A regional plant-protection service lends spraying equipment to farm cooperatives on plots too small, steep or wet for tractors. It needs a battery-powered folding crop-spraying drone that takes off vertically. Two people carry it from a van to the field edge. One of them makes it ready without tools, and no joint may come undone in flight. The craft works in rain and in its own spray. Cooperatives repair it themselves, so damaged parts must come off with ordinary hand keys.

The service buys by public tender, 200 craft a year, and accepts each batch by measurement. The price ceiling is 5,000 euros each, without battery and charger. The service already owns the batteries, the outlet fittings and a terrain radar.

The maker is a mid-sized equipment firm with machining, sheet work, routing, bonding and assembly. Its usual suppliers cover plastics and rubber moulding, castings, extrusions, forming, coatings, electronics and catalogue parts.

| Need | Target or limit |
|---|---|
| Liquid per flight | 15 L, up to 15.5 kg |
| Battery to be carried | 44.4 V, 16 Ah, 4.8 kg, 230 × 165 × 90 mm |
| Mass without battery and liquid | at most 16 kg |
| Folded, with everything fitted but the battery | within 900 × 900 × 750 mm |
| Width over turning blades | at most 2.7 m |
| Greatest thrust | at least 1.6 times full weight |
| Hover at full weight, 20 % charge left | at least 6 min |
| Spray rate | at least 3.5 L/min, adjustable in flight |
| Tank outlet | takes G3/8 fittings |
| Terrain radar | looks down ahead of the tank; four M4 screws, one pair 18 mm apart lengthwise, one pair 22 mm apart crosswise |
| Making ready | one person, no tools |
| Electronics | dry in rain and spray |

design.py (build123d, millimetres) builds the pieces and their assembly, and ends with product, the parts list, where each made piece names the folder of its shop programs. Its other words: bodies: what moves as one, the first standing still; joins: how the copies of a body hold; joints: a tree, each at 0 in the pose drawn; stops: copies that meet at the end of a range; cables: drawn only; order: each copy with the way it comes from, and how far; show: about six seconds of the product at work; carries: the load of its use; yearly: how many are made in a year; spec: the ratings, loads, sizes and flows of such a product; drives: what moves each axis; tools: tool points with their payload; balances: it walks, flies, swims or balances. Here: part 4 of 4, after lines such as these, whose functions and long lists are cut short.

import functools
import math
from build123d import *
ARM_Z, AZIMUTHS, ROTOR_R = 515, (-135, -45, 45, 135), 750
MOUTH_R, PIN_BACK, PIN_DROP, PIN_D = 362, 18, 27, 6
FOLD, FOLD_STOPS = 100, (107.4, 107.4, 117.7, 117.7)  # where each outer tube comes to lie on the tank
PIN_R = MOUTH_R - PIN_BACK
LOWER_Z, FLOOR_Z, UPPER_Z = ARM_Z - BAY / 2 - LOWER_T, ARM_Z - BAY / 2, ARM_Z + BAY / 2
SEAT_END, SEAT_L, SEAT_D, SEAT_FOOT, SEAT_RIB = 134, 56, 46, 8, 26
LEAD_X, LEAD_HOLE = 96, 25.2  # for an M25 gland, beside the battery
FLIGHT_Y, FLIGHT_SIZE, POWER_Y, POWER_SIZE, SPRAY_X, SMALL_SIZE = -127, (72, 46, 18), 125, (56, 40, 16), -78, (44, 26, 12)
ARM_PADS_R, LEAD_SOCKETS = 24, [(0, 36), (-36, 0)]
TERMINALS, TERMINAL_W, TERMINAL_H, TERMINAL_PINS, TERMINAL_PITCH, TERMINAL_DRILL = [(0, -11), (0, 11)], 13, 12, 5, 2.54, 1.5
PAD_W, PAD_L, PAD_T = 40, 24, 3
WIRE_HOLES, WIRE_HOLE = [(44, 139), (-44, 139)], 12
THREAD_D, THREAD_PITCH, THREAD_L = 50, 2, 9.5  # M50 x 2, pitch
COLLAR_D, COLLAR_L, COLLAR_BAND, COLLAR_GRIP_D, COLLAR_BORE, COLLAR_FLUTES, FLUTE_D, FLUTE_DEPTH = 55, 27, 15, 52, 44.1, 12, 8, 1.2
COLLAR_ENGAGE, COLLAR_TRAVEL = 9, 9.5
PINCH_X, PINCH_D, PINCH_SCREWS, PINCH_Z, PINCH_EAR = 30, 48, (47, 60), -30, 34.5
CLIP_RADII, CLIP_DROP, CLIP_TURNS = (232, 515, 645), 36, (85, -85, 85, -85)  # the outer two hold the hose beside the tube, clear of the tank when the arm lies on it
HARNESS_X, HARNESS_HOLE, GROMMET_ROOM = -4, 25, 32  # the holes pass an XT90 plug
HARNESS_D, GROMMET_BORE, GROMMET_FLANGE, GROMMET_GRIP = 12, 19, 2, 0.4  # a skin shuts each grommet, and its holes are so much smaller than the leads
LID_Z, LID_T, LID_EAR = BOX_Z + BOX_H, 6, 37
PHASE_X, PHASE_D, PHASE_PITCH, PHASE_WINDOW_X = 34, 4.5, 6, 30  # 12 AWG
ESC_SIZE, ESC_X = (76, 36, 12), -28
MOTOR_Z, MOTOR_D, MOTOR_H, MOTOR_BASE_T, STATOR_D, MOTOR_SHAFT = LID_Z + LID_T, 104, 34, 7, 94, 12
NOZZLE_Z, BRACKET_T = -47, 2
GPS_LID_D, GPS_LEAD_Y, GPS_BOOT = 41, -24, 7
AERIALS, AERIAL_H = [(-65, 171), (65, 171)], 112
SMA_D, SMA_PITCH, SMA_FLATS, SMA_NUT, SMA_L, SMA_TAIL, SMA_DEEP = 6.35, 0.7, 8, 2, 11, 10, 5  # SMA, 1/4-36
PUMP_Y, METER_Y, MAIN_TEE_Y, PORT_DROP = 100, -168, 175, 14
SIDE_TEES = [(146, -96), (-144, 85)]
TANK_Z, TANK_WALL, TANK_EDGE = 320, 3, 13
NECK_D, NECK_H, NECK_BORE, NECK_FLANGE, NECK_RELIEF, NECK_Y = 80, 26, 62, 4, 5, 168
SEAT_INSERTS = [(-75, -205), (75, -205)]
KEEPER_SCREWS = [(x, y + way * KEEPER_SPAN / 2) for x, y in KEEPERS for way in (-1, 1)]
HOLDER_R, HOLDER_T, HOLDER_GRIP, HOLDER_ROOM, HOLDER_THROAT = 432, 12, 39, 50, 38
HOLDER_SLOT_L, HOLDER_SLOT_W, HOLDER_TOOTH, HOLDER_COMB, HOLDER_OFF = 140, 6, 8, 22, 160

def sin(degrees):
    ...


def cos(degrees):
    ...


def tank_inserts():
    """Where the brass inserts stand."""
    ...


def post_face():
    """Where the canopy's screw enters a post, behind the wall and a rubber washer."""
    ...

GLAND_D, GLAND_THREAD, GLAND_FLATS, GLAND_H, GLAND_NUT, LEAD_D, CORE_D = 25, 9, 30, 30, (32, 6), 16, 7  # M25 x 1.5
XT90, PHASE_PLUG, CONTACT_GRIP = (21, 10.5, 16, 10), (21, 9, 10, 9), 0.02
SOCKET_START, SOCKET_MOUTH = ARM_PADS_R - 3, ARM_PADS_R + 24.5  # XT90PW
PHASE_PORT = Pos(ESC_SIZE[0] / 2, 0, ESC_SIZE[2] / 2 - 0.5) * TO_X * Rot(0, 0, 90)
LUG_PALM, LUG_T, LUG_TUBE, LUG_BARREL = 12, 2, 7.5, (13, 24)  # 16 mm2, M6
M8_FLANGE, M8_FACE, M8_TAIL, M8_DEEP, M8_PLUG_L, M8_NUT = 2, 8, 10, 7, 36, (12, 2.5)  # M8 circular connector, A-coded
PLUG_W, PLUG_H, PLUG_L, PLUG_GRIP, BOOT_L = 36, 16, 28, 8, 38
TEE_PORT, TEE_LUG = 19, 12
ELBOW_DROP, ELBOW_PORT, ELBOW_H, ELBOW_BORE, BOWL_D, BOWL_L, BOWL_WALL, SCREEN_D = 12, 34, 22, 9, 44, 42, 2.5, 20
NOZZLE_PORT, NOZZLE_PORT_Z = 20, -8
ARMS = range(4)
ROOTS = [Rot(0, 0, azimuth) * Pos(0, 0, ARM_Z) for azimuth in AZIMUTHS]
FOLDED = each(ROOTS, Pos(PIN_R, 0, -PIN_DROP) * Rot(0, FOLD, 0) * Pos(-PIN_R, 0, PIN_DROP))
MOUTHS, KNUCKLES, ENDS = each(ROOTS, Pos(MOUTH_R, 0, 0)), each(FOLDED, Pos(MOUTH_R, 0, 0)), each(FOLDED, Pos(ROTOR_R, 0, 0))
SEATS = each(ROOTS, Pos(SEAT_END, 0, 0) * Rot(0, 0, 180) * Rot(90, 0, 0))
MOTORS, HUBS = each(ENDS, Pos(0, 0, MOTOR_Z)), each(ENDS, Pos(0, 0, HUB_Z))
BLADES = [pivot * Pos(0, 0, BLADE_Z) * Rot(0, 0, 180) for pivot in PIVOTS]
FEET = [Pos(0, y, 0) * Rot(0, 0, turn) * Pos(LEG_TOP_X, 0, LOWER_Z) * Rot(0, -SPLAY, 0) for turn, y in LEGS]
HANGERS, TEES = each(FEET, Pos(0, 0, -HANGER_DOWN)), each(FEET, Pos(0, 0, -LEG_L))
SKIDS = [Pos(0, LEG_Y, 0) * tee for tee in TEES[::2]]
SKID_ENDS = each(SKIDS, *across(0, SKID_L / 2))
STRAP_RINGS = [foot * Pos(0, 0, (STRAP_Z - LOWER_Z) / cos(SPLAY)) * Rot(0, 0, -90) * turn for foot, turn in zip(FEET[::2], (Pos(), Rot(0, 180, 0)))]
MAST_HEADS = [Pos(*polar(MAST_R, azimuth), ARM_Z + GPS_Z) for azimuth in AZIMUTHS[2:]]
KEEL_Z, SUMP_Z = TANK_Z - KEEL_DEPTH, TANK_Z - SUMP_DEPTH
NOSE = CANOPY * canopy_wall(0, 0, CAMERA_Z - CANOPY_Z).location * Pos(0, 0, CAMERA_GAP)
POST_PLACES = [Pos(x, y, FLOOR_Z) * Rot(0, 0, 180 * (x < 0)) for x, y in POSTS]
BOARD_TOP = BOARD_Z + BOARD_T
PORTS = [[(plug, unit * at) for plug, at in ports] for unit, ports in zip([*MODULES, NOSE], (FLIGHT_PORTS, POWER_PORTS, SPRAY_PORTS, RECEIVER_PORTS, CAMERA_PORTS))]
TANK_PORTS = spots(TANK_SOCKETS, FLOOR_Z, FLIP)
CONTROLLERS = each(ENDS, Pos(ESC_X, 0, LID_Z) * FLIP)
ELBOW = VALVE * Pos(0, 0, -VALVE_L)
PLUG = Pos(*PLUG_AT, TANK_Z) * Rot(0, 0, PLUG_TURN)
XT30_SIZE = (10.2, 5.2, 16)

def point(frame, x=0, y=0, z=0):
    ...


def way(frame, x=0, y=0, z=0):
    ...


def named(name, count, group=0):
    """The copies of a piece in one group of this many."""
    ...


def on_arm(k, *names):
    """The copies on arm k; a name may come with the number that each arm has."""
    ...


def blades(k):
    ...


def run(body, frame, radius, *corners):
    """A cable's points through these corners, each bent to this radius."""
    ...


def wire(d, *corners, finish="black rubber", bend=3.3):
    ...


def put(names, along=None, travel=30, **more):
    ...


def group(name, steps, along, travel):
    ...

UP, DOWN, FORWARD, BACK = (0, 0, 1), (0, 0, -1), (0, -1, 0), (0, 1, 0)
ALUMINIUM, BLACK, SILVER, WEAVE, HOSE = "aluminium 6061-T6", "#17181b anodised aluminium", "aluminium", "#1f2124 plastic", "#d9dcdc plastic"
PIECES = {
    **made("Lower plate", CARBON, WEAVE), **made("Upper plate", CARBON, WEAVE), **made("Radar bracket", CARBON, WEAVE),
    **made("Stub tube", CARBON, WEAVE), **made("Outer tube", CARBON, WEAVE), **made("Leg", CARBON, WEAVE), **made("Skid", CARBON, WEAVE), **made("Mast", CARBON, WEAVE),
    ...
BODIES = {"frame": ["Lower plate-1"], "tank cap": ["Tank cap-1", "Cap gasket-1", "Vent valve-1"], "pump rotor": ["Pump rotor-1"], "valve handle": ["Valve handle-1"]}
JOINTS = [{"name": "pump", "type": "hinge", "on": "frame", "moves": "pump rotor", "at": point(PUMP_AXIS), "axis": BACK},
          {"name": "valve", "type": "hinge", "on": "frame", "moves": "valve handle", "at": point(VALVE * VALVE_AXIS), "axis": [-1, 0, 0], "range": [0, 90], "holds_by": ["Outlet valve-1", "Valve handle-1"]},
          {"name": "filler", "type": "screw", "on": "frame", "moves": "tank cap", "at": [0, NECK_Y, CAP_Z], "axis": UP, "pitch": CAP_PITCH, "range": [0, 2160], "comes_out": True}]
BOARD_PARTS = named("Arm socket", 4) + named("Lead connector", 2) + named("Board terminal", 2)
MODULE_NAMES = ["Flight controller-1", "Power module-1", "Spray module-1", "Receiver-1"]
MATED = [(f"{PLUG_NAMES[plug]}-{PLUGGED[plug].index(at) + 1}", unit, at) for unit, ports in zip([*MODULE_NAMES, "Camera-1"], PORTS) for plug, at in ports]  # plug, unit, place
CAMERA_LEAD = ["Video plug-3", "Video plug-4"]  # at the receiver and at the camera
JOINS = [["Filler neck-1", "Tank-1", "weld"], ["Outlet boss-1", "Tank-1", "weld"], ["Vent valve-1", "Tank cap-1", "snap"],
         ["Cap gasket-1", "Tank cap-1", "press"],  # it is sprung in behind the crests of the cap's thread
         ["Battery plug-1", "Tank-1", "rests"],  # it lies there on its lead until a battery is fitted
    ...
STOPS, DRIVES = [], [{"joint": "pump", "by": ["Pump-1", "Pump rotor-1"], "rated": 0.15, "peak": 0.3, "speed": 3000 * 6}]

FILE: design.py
for n in (1, 2):
    JOINS += [[f"Mast clamp-{n}", f"Stub tube-{n + 2}", "clamp"], [f"Mast-{n}", f"Mast clamp-{n}", "glue"], [f"Mast-{n}", f"Satellite receiver-{n}", "glue"], [f"Strap ring-{n}", f"Leg-{2 * n - 1}", "clamp"]]

for k in ARMS:
    n, flying = k + 1, {f"fold {k + 1}": -FOLD}
    BODIES[f"arm {n}"] = [*on_arm(k, "Knuckle", "Knuckle grommet", "Collar ring", "Pinch ring", ("Ring screw", 2), ("Ring peg", 2), "Outer tube", "Motor mount", ("Mount peg", 2), "Mount screw", ("Bracket screw", 2), "Arm end plug",
                                  "Controller box", "Box grommet", ("Box screw", 4), "Lid seal", "Speed controller", "Phase plug", "Phase grommet", "Motor plate", ("Plate screw", 2), ("Box bolt", 2),
                                  ("Motor screw", 4), "Motor base", "Motor stator", ("Motor bearing", 2), "Nozzle bracket", "Nozzle", "Nozzle screw"), f"Hose clip-{n + 4}", f"Hose clip-{n + 8}"]
    BODIES[f"collar {n}"], BODIES[f"holder {n}"] = on_arm(k, "Lock collar"), on_arm(k, "Blade holder")
    BODIES[f"rotor {n}"] = on_arm(k, "Motor bell", "Motor magnets", "Hub", "Hub cap", ("Hub screw", 4), "Shaft screw", ("Blade screw", 2), ("Blade bush", 2), ("Blade washer", 4), ("Blade cushion", 2))
    JOINTS += [
        {"name": f"fold {n}", "type": "hinge", "on": "frame", "moves": f"arm {n}", "at": point(ROOTS[k], PIN_R, 0, -PIN_DROP), "axis": way(ROOTS[k], y=1), "range": [-FOLD, FOLD_STOPS[k] - FOLD],
         "holds_by": "hand"},  # it hangs by its weight, and is lifted by hand; in flight the collar locks it
        {"name": f"lock {n}", "type": "turn-slide", "on": f"arm {n}", "moves": f"collar {n}", "at": point(KNUCKLES[k]), "axis": way(KNUCKLES[k], -1),  # a nut that screws onto the sleeve, greased
         "range": {"slide": [COLLAR_TRAVEL - COLLAR_ENGAGE + COLLAR_L - PINCH_X, COLLAR_TRAVEL]}, "after": flying, "holds_by": on_arm(k, "Collar ring", "Lock collar")},
        {"name": f"holder {n}", "type": "slide", "on": f"arm {n}", "moves": f"holder {n}", "at": point(FOLDED[k], HOLDER_R), "axis": way(KNUCKLES[k], -1), "range": [0, HOLDER_OFF],
         "loose": True},
        {"name": f"rotor {n}", "type": "hinge", "on": f"arm {n}", "moves": f"rotor {n}", "at": point(MOTORS[k]), "axis": way(ENDS[k], z=1 - 2 * (k % 2)), "after": {**flying, f"blade {n}a": 90, f"blade {n}b": 90}}]
    for side, blade, eye, place, swing, shim in zip("ab", blades(k), named("Blade eye", 2, k), BLADES, (-1, 1), named("Blade washer", 4, k)[1::2]):
        BODIES[f"blade {n}{side}"] = [blade, eye]
        JOINS.append([blade, eye, "overmould"])
        JOINTS.append({"name": f"blade {n}{side}", "type": "hinge", "on": f"rotor {n}", "moves": f"blade {n}{side}", "at": point(ENDS[k] * place), "axis": way(ENDS[k], z=swing),
                       "range": [0, 180], "after": flying, "holds_by": [shim, blade]})
    STOPS += [{"joint": f"fold {n}", "at": -FOLD, "between": on_arm(k, "Knuckle", "Hinge sleeve")}, {"joint": f"fold {n}", "at": FOLD_STOPS[k] - FOLD, "between": [f"Outer tube-{n}", "Tank-1"]}]
    DRIVES.append({"joint": f"rotor {n}", "by": on_arm(k, "Motor stator", "Motor magnets"), "rated": 3.5, "peak": 6, "speed": 3800 * 6})  # hover at 34 kg: 2800 rpm, 3.2 N m; 15.6 kg of thrust: 3800 rpm, 5.8 N m, where the speed controller caps it
    JOINS += [[f"Arm seat-{n}", f"Stub tube-{n}", "clamp"], [f"Arm seal-{n}", f"Stub tube-{n}", "press"], [f"Hinge sleeve-{n}", f"Stub tube-{n}", "glue"], [f"Knuckle-{n}", f"Outer tube-{n}", "glue"],
              *([rivet, f"Stub tube-{n}", "stake"] for rivet in named("Sleeve peg", 2, k)), *([rivet, f"Outer tube-{n}", "stake"] for rivet in named("Ring peg", 2, k)),
              [f"Pinch ring-{n}", f"Knuckle-{n}", "clamp"], [f"Motor mount-{n}", f"Outer tube-{n}", "clamp"], [f"Arm end plug-{n}", f"Outer tube-{n}", "press"],
              [f"Speed controller-{n}", f"Motor plate-{n}", "glue"], [f"Hose clip-{n}", f"Stub tube-{n}", "tie"], *([f"Hose clip-{n + more}", f"Outer tube-{n}", "tie"] for more in (4, 8)),
              [f"Knuckle grommet-{n}", f"Knuckle-{n}", "snap"], [f"Box grommet-{n}", f"Controller box-{n}", "snap"], [f"Phase grommet-{n}", f"Motor plate-{n}", "snap"], [f"Arch seal-{n}", f"Stub tube-{n}", "press"],
              [f"Arm plug-{n}", f"Arm socket-{n}", "press"], [f"Phase plug-{n}", f"Speed controller-{n}", "press"],  # held by their sprung contacts and pulled by hand
              [f"Leg socket-{n}", f"Leg-{n}", "clamp"], [f"Tank hanger-{n}", f"Leg-{n}", "clamp"],
              [f"Skid sleeve-{n}", f"Skid-{k // 2 + 1}", "press"], [f"Skid plug-{n}", f"Skid-{k // 2 + 1}", "press"]]


def pair(name, k, frame, travel=12):
    """Two pegs or rivets that go in from both sides."""
    return [put(copy, way(frame, y=side), travel) for copy, side in zip(named(name, 2, k), (1, -1))]


def stub_steps(k):
    n, at = k + 1, MOUTHS[k]
    steps = [put(f"Stub tube-{n}"), put(f"Hinge sleeve-{n}", way(at, 1), 60), *pair("Sleeve peg", k, at), put(named("Sleeve screw", 2, k), way(at, y=1), 16)]
    if k > 1:
        steps += [put(f"Mast clamp-{k - 1}", way(at, -1), 150), put(f"Mast screw-{k - 1}", way(at, y=1), 16)]
    return [*group(f"stub {n}", [*steps, put(f"Arch seal-{n}", way(at, -1), 100)], way(at, 1), SEAT_L + 30), put(f"Seat peg-{n}", way(SEATS[k], z=1), 10), put(named("Clamp bolt", 3, k), UP)]


def arm_steps(k):
    """The controller's cable goes plug first through box, tube and knuckle, and on through the stub as the arm is brought to its hinge; the split grommets and the seal follow it."""
    n, at = k + 1, ENDS[k]
    out, inward, top, under, side = way(at, 1), way(at, -1), way(at, z=1), way(at, z=-1), way(at, y=1)
    shims = named("Blade washer", 4, k)
    drive = [put(f"Motor plate-{n}"), put(f"Speed controller-{n}", under), put(on_arm(k, "Motor base", "Motor stator", ("Motor bearing", 2), "Motor bell", "Motor magnets"), top),
             put(named("Motor screw", 4, k), under, 16), put(f"Phase grommet-{n}", under), put(f"Phase plug-{n}", out, 12)]
    mouldings = [step for blade, eye in list(zip(blades(k), named("Blade eye", 2, k)))[::1 if k % 2 else -1] for step in group(blade.lower(), [put(eye), put(blade, top)], top, 40)]
    steps = [
        put(f"Knuckle-{n}"), put(f"Collar ring-{n}", out, 60), put(f"Lock collar-{n}", out, 75), put(f"Pinch ring-{n}", out, 45), put(f"Outer tube-{n}", out, 60),
        put(named("Ring screw", 2, k), side, 16), *pair("Ring peg", k, at), put(f"Motor mount-{n}", out, 100), *pair("Mount peg", k, at),
        *group(f"nozzle {n}", [put(f"Nozzle bracket-{n}"), put(f"Nozzle-{n}", under), put(f"Nozzle screw-{n}", top)], side, 40), put(on_arm(k, "Mount screw", ("Bracket screw", 2)), side, 20),
        put(f"Controller box-{n}", top), put(named("Box screw", 4, k), top), put(f"Box grommet-{n}", top), put(f"Lid seal-{n}", top),
        *group(f"drive {n}", drive, top, 30), put(named("Plate screw", 2, k), top), put(named("Box bolt", 2, k), under), put(f"Arm end plug-{n}", out, 15), put(f"Knuckle grommet-{n}", inward),
        put(f"Hub-{n}", top), put(named("Blade bush", 2, k), top), put(shims[::2], top), *mouldings, put(shims[1::2], top),
        put(named("Blade cushion", 2, k), top), put(f"Hub cap-{n}", top), put(on_arm(k, ("Hub screw", 4), "Shaft screw", ("Blade screw", 2)), top, 35)]
    return [*group(f"arm {n}", steps, out, 30), *(put(copy, way(ROOTS[k], 1), 60) for copy in named("Hinge washer", 2, k)),
            put(f"Hinge pin-{n}", side), put(f"Pin screw-{n}", way(at, y=-1), 12), put([f"Hose clip-{n + more}" for more in (0, 4, 8)], in_place="tied"),
            put(f"Arm seal-{n}", way(ROOTS[k], -1), 12), put(f"Arm plug-{n}", way(ROOTS[k], 1), 12)]


def leg_steps(k):
    n, down, ring = k + 1, way(FEET[k], z=-1), k // 2 + 1
    strap_ring = [] if k % 2 else [put(f"Strap ring-{ring}", down, 450), put(f"Strap roller-{ring}", down), put(f"Strap screw-{ring}", way(STRAP_RINGS[ring - 1], 1))]
    return [put(f"Leg-{n}", down, 40), *pair("Socket peg", k, FEET[k]), *strap_ring, put(f"Tank hanger-{n}", down, 360), *pair("Hanger peg", k, HANGERS[k]), put(f"Leg bolt-{n}", FORWARD, 24), put(f"Leg nut-{n}", BACK, 12)]


def brace_steps(end):
    """At the front, 0, or at the rear; the lower bolts also pinch the sockets onto the legs."""
    out, inward = (FORWARD, BACK)[end], (BACK, FORWARD)[end]
    both = lambda name: named(name, 2, end) + named(name, 2, end + 2)
    return [put(f"Leg brace-{end + 1}", out), put(both("Brace bolt"), out), put(both("Brace nut"), inward, 12)]


def skid_steps(side):
    out, tees = way(SKIDS[side], 1), named("Skid tee", 2, side)
    ends = [step for k in (2 * side, 2 * side + 1) for step in (put(f"Skid sleeve-{k + 1}", way(SKID_ENDS[k], z=1), 110), put(f"Skid plug-{k + 1}", way(SKID_ENDS[k], z=1), 20))]
    return [*group(f"skid {side + 1}", [put(f"Skid-{side + 1}"), put(tees[0], FORWARD, 160), put(tees[1], BACK, 160), *ends], way(SKIDS[side], z=-1), 40),
            put(named("Tee bolt", 4, side), out, 40), put(named("Tee nut", 4, side), way(SKIDS[side], -1), 15)]


def post_steps(name):
    return [put(copy, way(post * post_face(), z=1), 12) for copy, post in zip(named(name, 4), POST_PLACES)]


INSERTS, TOP_INSERTS = named("Tank insert", len(tank_inserts())), len(SEAT_INSERTS + KEEPER_SCREWS)
ORDER = [
    put("Lower plate-1"), put(named("Side tee", 2), DOWN, 10), put(named("Side tee screw", 2), UP, 10), put("Bay vent-1", UP),
    put(["Pump socket-1", "Meter socket-1"], UP, 15), put(named("Socket nut", 2), DOWN, 15),
    put(named("Arm seat", 4), UP), put(named("Seat screw", 16), DOWN, 15), *(put(socket, DOWN) for socket in named("Leg socket", 4)), put(named("Socket screw", 16), UP), put("Rim seal-1", UP, 60),
    put(named("Board post", 4) + named("Canopy post", 4) + named("Standoff", 4), UP), put(named("Post screw", 4) + named("Frame screw", 8), DOWN, 15),
    put("Lower shell-1", DOWN), put(named("Shell screw", 4), DOWN, 15), put(named("Shell nut", 4), UP, 60), put("Lead gland-1", DOWN, 15), put("Gland nut-1", UP, 15),
    *group("board", [put("Power board-1"), put(BOARD_PARTS, UP)], UP, 60), put(named("Board screw", 4) + named("Lead lug", 2), UP), put(named("Lug screw", 2), UP),
    *(step for k in ARMS for step in stub_steps(k)),
    put(named("Module pad", 3), UP, 60), put(MODULE_NAMES[:3], UP, 60), put("Module pad-4", UP), put("Receiver-1", UP),
    put(named("Aerial socket", 2), DOWN, 15), put(named("Aerial nut", 2), UP, 15), put(named("Aerial", 2), UP),
    put(named("Mast", 2), UP), *(put([f"Satellite receiver-{n}", f"Satellite boot-{n}"], UP) for n in (1, 2)),
    put(named("Plate grommet", 2), UP),  # split, they close round the leads of aerials and satellite receivers once those plugs have come up through the bare holes
    *(step for k in ARMS for step in leg_steps(k)), *brace_steps(0), *brace_steps(1),
    *group("tank", [
        put("Tank-1"), put(INSERTS[:TOP_INSERTS], UP), put(INSERTS[TOP_INSERTS:], DOWN),
        put(named("Battery strip", 4) + named("Strap keeper", 2) + ["Filler neck-1"], UP), put(named("Keeper screw", 4), UP),
        put("Outlet boss-1", DOWN), *group("valve", [put(["Outlet valve-1", "Valve handle-1"]), put("Outlet ring-1", UP)], DOWN, 30),
        *group("strainer", [put(["Outlet elbow-1", "Strainer-1", "Strainer bowl-1"]), put("Outlet ring-2", UP)], DOWN, 30),
        put(["Pump-1", "Pump rotor-1"], DOWN), put(["Flow meter-1", "Radar bracket-1", "Main tee-1"], DOWN), put(named("Keel screw", 8) + ["Main tee screw-1"], DOWN),
        *group("cap", [put("Tank cap-1"), put("Cap gasket-1", DOWN), put("Vent valve-1", UP)], UP, 30)], DOWN, 360),
    *(put(named(name, 4), DOWN, 110) for name in ("Tank spacer", "Tank washer", "Tank screw")), put(["Pump plug-1", "Meter plug-1"], DOWN, 10), put(["Front strap-1", "Rear strap-1"], in_place="threaded"),
    *(step for k in ARMS for step in arm_steps(k)), *(put(plug, way(at, z=1), 8) for plug, _, at in MATED if plug not in CAMERA_LEAD),
    put("Upper plate-1", UP), put(named("Seat screw", 16, 1) + named("Frame screw", 8, 1), UP), *skid_steps(0), *skid_steps(1),
    put(CAMERA_LEAD[0], path=[[0, -10, 0], [0, 0, 16], [0, -52, 0], [0, 0, 40]]),  # through the upper plate's opening; the lead's other end is plugged into the camera before the canopy is lowered
    *post_steps("Canopy washer"),
    *group("canopy", [put("Canopy-1"), put("Camera gasket-1", way(NOSE, z=1)), put(["Camera-1", "Camera hood-1"], way(NOSE, z=1)), put(named("Camera screw", 2), way(NOSE, z=1)),
                      put(named("Canopy washer", 6)[4:], way(NOSE, z=-1), 15), put(named("Camera nut", 2), way(NOSE, z=-1), 15), put(CAMERA_LEAD[1], way(NOSE, z=-1), 15)], UP, 110),
    *post_steps("Canopy screw"),
    put(["Battery plug-1", "Plug boot-1"], UP),
    *(put(f"Blade holder-{k + 1}", way(ENDS[k], -1), HOLDER_OFF) for k in ARMS)]

# Supply rails
#   44.4 V, 96 A in hover at 34 kg and 275 A for seconds: the 12-cell 16 Ah flight battery (not fitted; its own board guards the cells and has their fuse and thermistor)
#     > anti-spark plug > 16 mm2 lead, held in a gland > lugs on the power board's terminals. Pulling this plug cuts all drives; the radio disarms them, and the flight controller stops them if the link fails on the ground.
#     Power board > XT90 > 12 AWG pair in each arm's sleeve (24 A in hover, 68 A for seconds) > speed controller 85 A > phase plug > three 12 AWG leads (34 A, 63 A) > motor. No brake, no encoder.
#     Power board > 3.15 A fuse > XT30 > spray module > three-pole power plug, 9 A > M8 plug, 3 A > pump, 2 A and 2.7 at its peak.      Power board > 3.15 A fuse > XT30 > power module, 1 A.
#     Both fuses break 1500 A at 350 V DC; a short in their leads draws up to 1000 A.
#   12 V, 2 A from the power module, through six-pole plugs: receiver, and through it the camera, 0.5 A together.
#   5 V, 3 A from the power module, with the CAN bus, through four-pole plugs: flight controller, both satellite receivers; from the spray module, through a three-pole and an M8 plug: flow meter.
# Signals, each through a keyed plug: flight controller > throttle lead, which joins each arm's sleeve behind its XT90 > speed controller; flight controller > spray module;
#   receiver > power module's hub; two coaxial leads to the aerials.
#   Spray module > speed signal > the controller in the pump, which sets the spray rate. Power plug to M8: square pole to pin 1, plus; middle pole to pin 3, minus; outer round pole to pin 4, signal.
# Liquid: tank > valve > strainer > pump > flow meter > main tee > two side tees > four nozzles, 3.9 L/min at 3 bar. With the valve shut the strainer's bowl comes off; opened again, it drains the tank.
HOSE_D, HOSE_DROP, WAVE = 8, 43, 10
PORT_Z, TEE_Z, WIRE_Z, CORE_Z = KEEL_Z - PORT_DROP, LOWER_Z - PORT_DROP, FLOOR_Z + PAD_T + 8, BOARD_TOP + TERMINAL_H + LUG_TUBE / 2
PLUG_END, PLUG_Z, XT30_Z = SOCKET_MOUTH + XT90[2], BOARD_TOP + XT90[1] / 2 - ARM_Z, BOARD_TOP + XT30_SIZE[2]


def lead_from(port, straight):
    """The back of a port's plug, and the corner this far behind it."""
    (_, _, body, _), at = port
    return point(at, z=body), point(at, z=body + straight)


def lead_to(port, straight):
    return lead_from(port, straight)[::-1]


CABLES = [wire(LEAD_D, (LEAD_X, 0, LOWER_Z + GLAND_THREAD), (LEAD_X, 0, 395), point(PLUG, 0, BOOT_L + 42, 9), point(PLUG, 0, BOOT_L, 9)),  # it drops beside the battery
          *(wire(CORE_D, (LEAD_X, math.copysign(CORE_D / 2, y), LOWER_Z + GLAND_THREAD), (LEAD_X, math.copysign(CORE_D / 2, y), CORE_Z), (50, y, CORE_Z), (LUG_BARREL[1], y, CORE_Z), finish=colour)
            for (_, y), colour in zip(TERMINALS, ("red rubber", "black rubber")))]
for k in ARMS:
    arm, harness_x, phase = f"arm {k + 1}", ROTOR_R + HARNESS_X, (ENDS[k].inverse() * CONTROLLERS[k] * PHASE_PORT * Pos(0, 0, PHASE_PLUG[2])).position
    # The cable slides in the lip of the knuckle's grommet, and lies in waves in both tubes: their free bores take up the 60 mm that the fold gives back
    # What gets past that lip leaves by the drains in tube and end plug; the box's grommet keeps it from the controller
    CABLES.append({"d": HARNESS_D, "finish": "#26282b plastic", "through": [
        *run("frame", ROOTS[k], 3.2 * HARNESS_D, (PLUG_END, 0, PLUG_Z), (74, 0, 0), (100, 0, 0), (140, 0, WAVE), (205, 0, -WAVE), (270, 0, WAVE), (MOUTH_R - 42, 0, WAVE)),
        *run(arm, FOLDED[k], 3.2 * HARNESS_D, (MOUTH_R - 2, 0, 0), (390, 0, 0), (440, 0, -WAVE), (510, 0, WAVE), (570, 0, -WAVE), (630, 0, WAVE), (690, 0, -WAVE), (harness_x, 0, -WAVE), (harness_x, 0, LID_Z - ESC_SIZE[2]))]})
    CABLES += [{"d": PHASE_D, "finish": "black rubber", "through": run(arm, ENDS[k], 3.05 * PHASE_D, (phase.X, y, phase.Z), (PHASE_X, y, phase.Z), (PHASE_X, y, MOTOR_Z + 11))} for y in (-PHASE_PITCH, 0, PHASE_PITCH)]
    (x, y), ahead = SIDE_TEES[k in (0, 3)], 1 if k > 1 else -1
    beside, drop = (-31, 31, 31, -31)[k], 15  # level with the hinge and outside its pin, the hose is long enough in every position
    aside = CLIP_DROP * sin(CLIP_TURNS[k]), -CLIP_DROP * cos(CLIP_TURNS[k])
    along_stub = (point(ROOTS[k], *at) for at in ((CLIP_RADII[0] - 6, 0, -CLIP_DROP), (246, 0, -CLIP_DROP), (294, beside, -drop), (310, beside, -drop)))
    CABLES.append({"d": HOSE_D, "finish": HOSE, "through": [
        *run("frame", Pos(), 4.5 * HOSE_D, (x, y + ahead * TEE_PORT, TEE_Z), (x, ahead * abs(x), TEE_Z + 3), *along_stub),
        *run(arm, FOLDED[k], 3.3 * HOSE_D, (MOUTH_R + 16, beside, -drop), (396, beside, -drop), (438, 0, -HOSE_DROP - 6), (CLIP_RADII[1] - 22, *aside), (CLIP_RADII[2] + 20, *aside),
             (712, 0, NOZZLE_Z + NOZZLE_PORT_Z), (ROTOR_R - NOZZLE_PORT, 0, NOZZLE_Z + NOZZLE_PORT_Z))]})
    plug, corner = lead_from(PORTS[0][k], 17 if k > 1 else 9)
    branch = point(ROOTS[k], PLUG_END + 5, 0, HARNESS_D / 2)
    CABLES.append(wire(2, plug, corner, (corner[0], -66, corner[2]), *[(math.copysign(14, corner[0]), 10, corner[2])] * (k > 1), (*branch[:2], corner[2] + 1), branch))
(right_x, right_y), (left_x, left_y) = SIDE_TEES
CABLES += [
    wire(4, (*LEAD_SOCKETS[0], XT30_Z), (*LEAD_SOCKETS[0], 540), (0, 56, 540), (0, 86, WIRE_Z), (0, POWER_Y - POWER_SIZE[1] / 2, WIRE_Z)),
    wire(4, (*LEAD_SOCKETS[1], XT30_Z), (*LEAD_SOCKETS[1], 540), (-56, 0, 540), (SPRAY_X, 0, 524), (SPRAY_X, 0, FLOOR_Z + PAD_T + SMALL_SIZE[2])),
    wire(3, *lead_from(PORTS[0][4], 14), (27, 56, 532), *lead_to(PORTS[1][0], 14)),
    wire(2, *lead_from(PORTS[0][5], 14), (-27, -60, 532), (-50, -16, 532), *lead_to(PORTS[2][0], 20)),
    wire(2, *lead_from(PORTS[1][1], 8), *lead_to(PORTS[3][0], 15)),
    wire(3, *lead_from(PORTS[4][0], 11), (0, -153, 548), (36, -60, 548), (8, 38, 548), *lead_to(PORTS[3][1], 35)),  # lying on the upper plate, it lets the canopy lift off
    *(wire(2, (x, y, LOWER_Z - SMA_TAIL), (x, y, LOWER_Z - 18), (hx - math.copysign(1.2, hx), hy + 0.9, LOWER_Z - 18), (hx - math.copysign(1.2, hx), hy + 0.9, 510), *lead_to(port, 9))
      for (x, y), (hx, hy), port in zip(AERIALS[::-1], WIRE_HOLES, PORTS[3][2:])),
    *(wire(3, point(MAST_HEADS[k - 2], 0, GPS_LEAD_Y, -GPS_BOOT), point(MAST_HEADS[k - 2], 0, GPS_LEAD_Y, -GPS_BOOT - 8), point(ROOTS[k], 180, 8 * s, 25), point(ROOTS[k], 180, 25 * s, 8), point(ROOTS[k], 180, 27 * s, -49),
           (hx + 0.8 * s, hy - 0.6, 466), (hx + 0.8 * s, hy - 0.6, 530), *lead_to(port, 14)) for k, s, (hx, hy), port in zip((2, 3), (1, -1), WIRE_HOLES, PORTS[1][2:])),
    *(wire(3, point(socket, z=-M8_TAIL), point(socket, z=-M8_TAIL - 27), *lead_to(port, 12)) for socket, port in zip(TANK_PORTS, PORTS[2][1:])),
    *(wire(4, point(socket, z=M8_FACE + M8_PLUG_L), point(socket, z=M8_FACE + M8_PLUG_L + 18), (-178, y, 335), (-184, y + 4, 210), *end)
      for socket, y, end in zip(TANK_PORTS, (82, 77), ([(-60, PUMP_Y + 78, 171), (0, PUMP_Y + 78, 171), (0, PUMP_Y + 58, 171)], [(-110, -60, 150), (-40, -130, 150), (0, METER_Y, 150), (0, METER_Y, KEEL_Z - 24)]))),
    wire(12, point(ELBOW, 0, ELBOW_PORT, -ELBOW_DROP), point(ELBOW, 0, ELBOW_PORT + 22, -ELBOW_DROP), (0, PUMP_Y - 87, KEEL_Z - 27), (0, PUMP_Y - 65, KEEL_Z - 27), finish=HOSE, bend=3.1),
    wire(HOSE_D, (38, PUMP_Y - 39, KEEL_Z - 27), (95, PUMP_Y - 39, KEEL_Z - 27), (95, METER_Y, PORT_Z), (28, METER_Y, PORT_Z), finish=HOSE),
    wire(HOSE_D, (-28, METER_Y, PORT_Z), (-95, METER_Y, PORT_Z), (-95, 240, 162), (0, 240, PORT_Z), (0, MAIN_TEE_Y + TEE_LUG + TEE_PORT, PORT_Z), finish=HOSE),
    wire(HOSE_D, (TEE_PORT, MAIN_TEE_Y + TEE_LUG, PORT_Z), (110, MAIN_TEE_Y + TEE_LUG, PORT_Z), (170, 40, 195), (218, -70, 232), (208, -94, 355), (right_x, right_y + 2, 420), (right_x, right_y, TEE_Z - TEE_PORT), finish=HOSE, bend=8),
    wire(HOSE_D, (-TEE_PORT, MAIN_TEE_Y + TEE_LUG, PORT_Z), (-130, MAIN_TEE_Y + TEE_LUG, PORT_Z), (-190, 52, 185), (-186, 66, 335), (left_x, left_y, 425), (left_x, left_y, TEE_Z - TEE_PORT), finish=HOSE),
]


def all_arms(value, *joints):
    return {joint.format(k + 1): value for k in ARMS for joint in joints}


product = {
    "name": "Folding four-rotor crop-spraying drone, 15 L",
    "yearly": 200,
    "pieces": PIECES, "bodies": BODIES, "joins": JOINS, "joints": JOINTS, "stops": STOPS, "drives": DRIVES, "cables": CABLES, "order": ORDER,
    "tools": [{"on": "Tank-1", "at": [0, 0, TANK_Z - 55], "payload_kg": 15.5}],
    "balances": True,
    "carries": [{"on": ["Tank-1"], "newtons": 200}],  # 15.5 kg of liquid and a battery of 4.8 kg
    "show": [{"move": all_arms(-FOLD, "fold {}"), "seconds": 1.5}, {"move": {**all_arms(COLLAR_TRAVEL, "lock {}.slide"), **all_arms(360 * COLLAR_TRAVEL / THREAD_PITCH, "lock {}.turn")}, "seconds": 0.8},
             {"move": all_arms(HOLDER_OFF, "holder {}"), "seconds": 0.6}, {"move": all_arms(90, "blade {}a", "blade {}b"), "seconds": 0.8}, {"move": {**all_arms(1440, "rotor {}"), "pump": 1440}, "seconds": 2.5, "steady": True}],
    "spec": {"grams": 13500, "volts": 44.4, "size": [780, 780, None], "mates": [["Outlet boss-1", "G3/8"]],
             "flows": [{"of": "water", "bar": 0.02, "in": [0, NECK_Y, TANK_Z + NECK_H - 5], "out": point(ELBOW, 0, ELBOW_PORT - 2, -ELBOW_DROP), "open": {"valve": 0}, "shut": {"valve": 90}, "bore": 8}]},
}
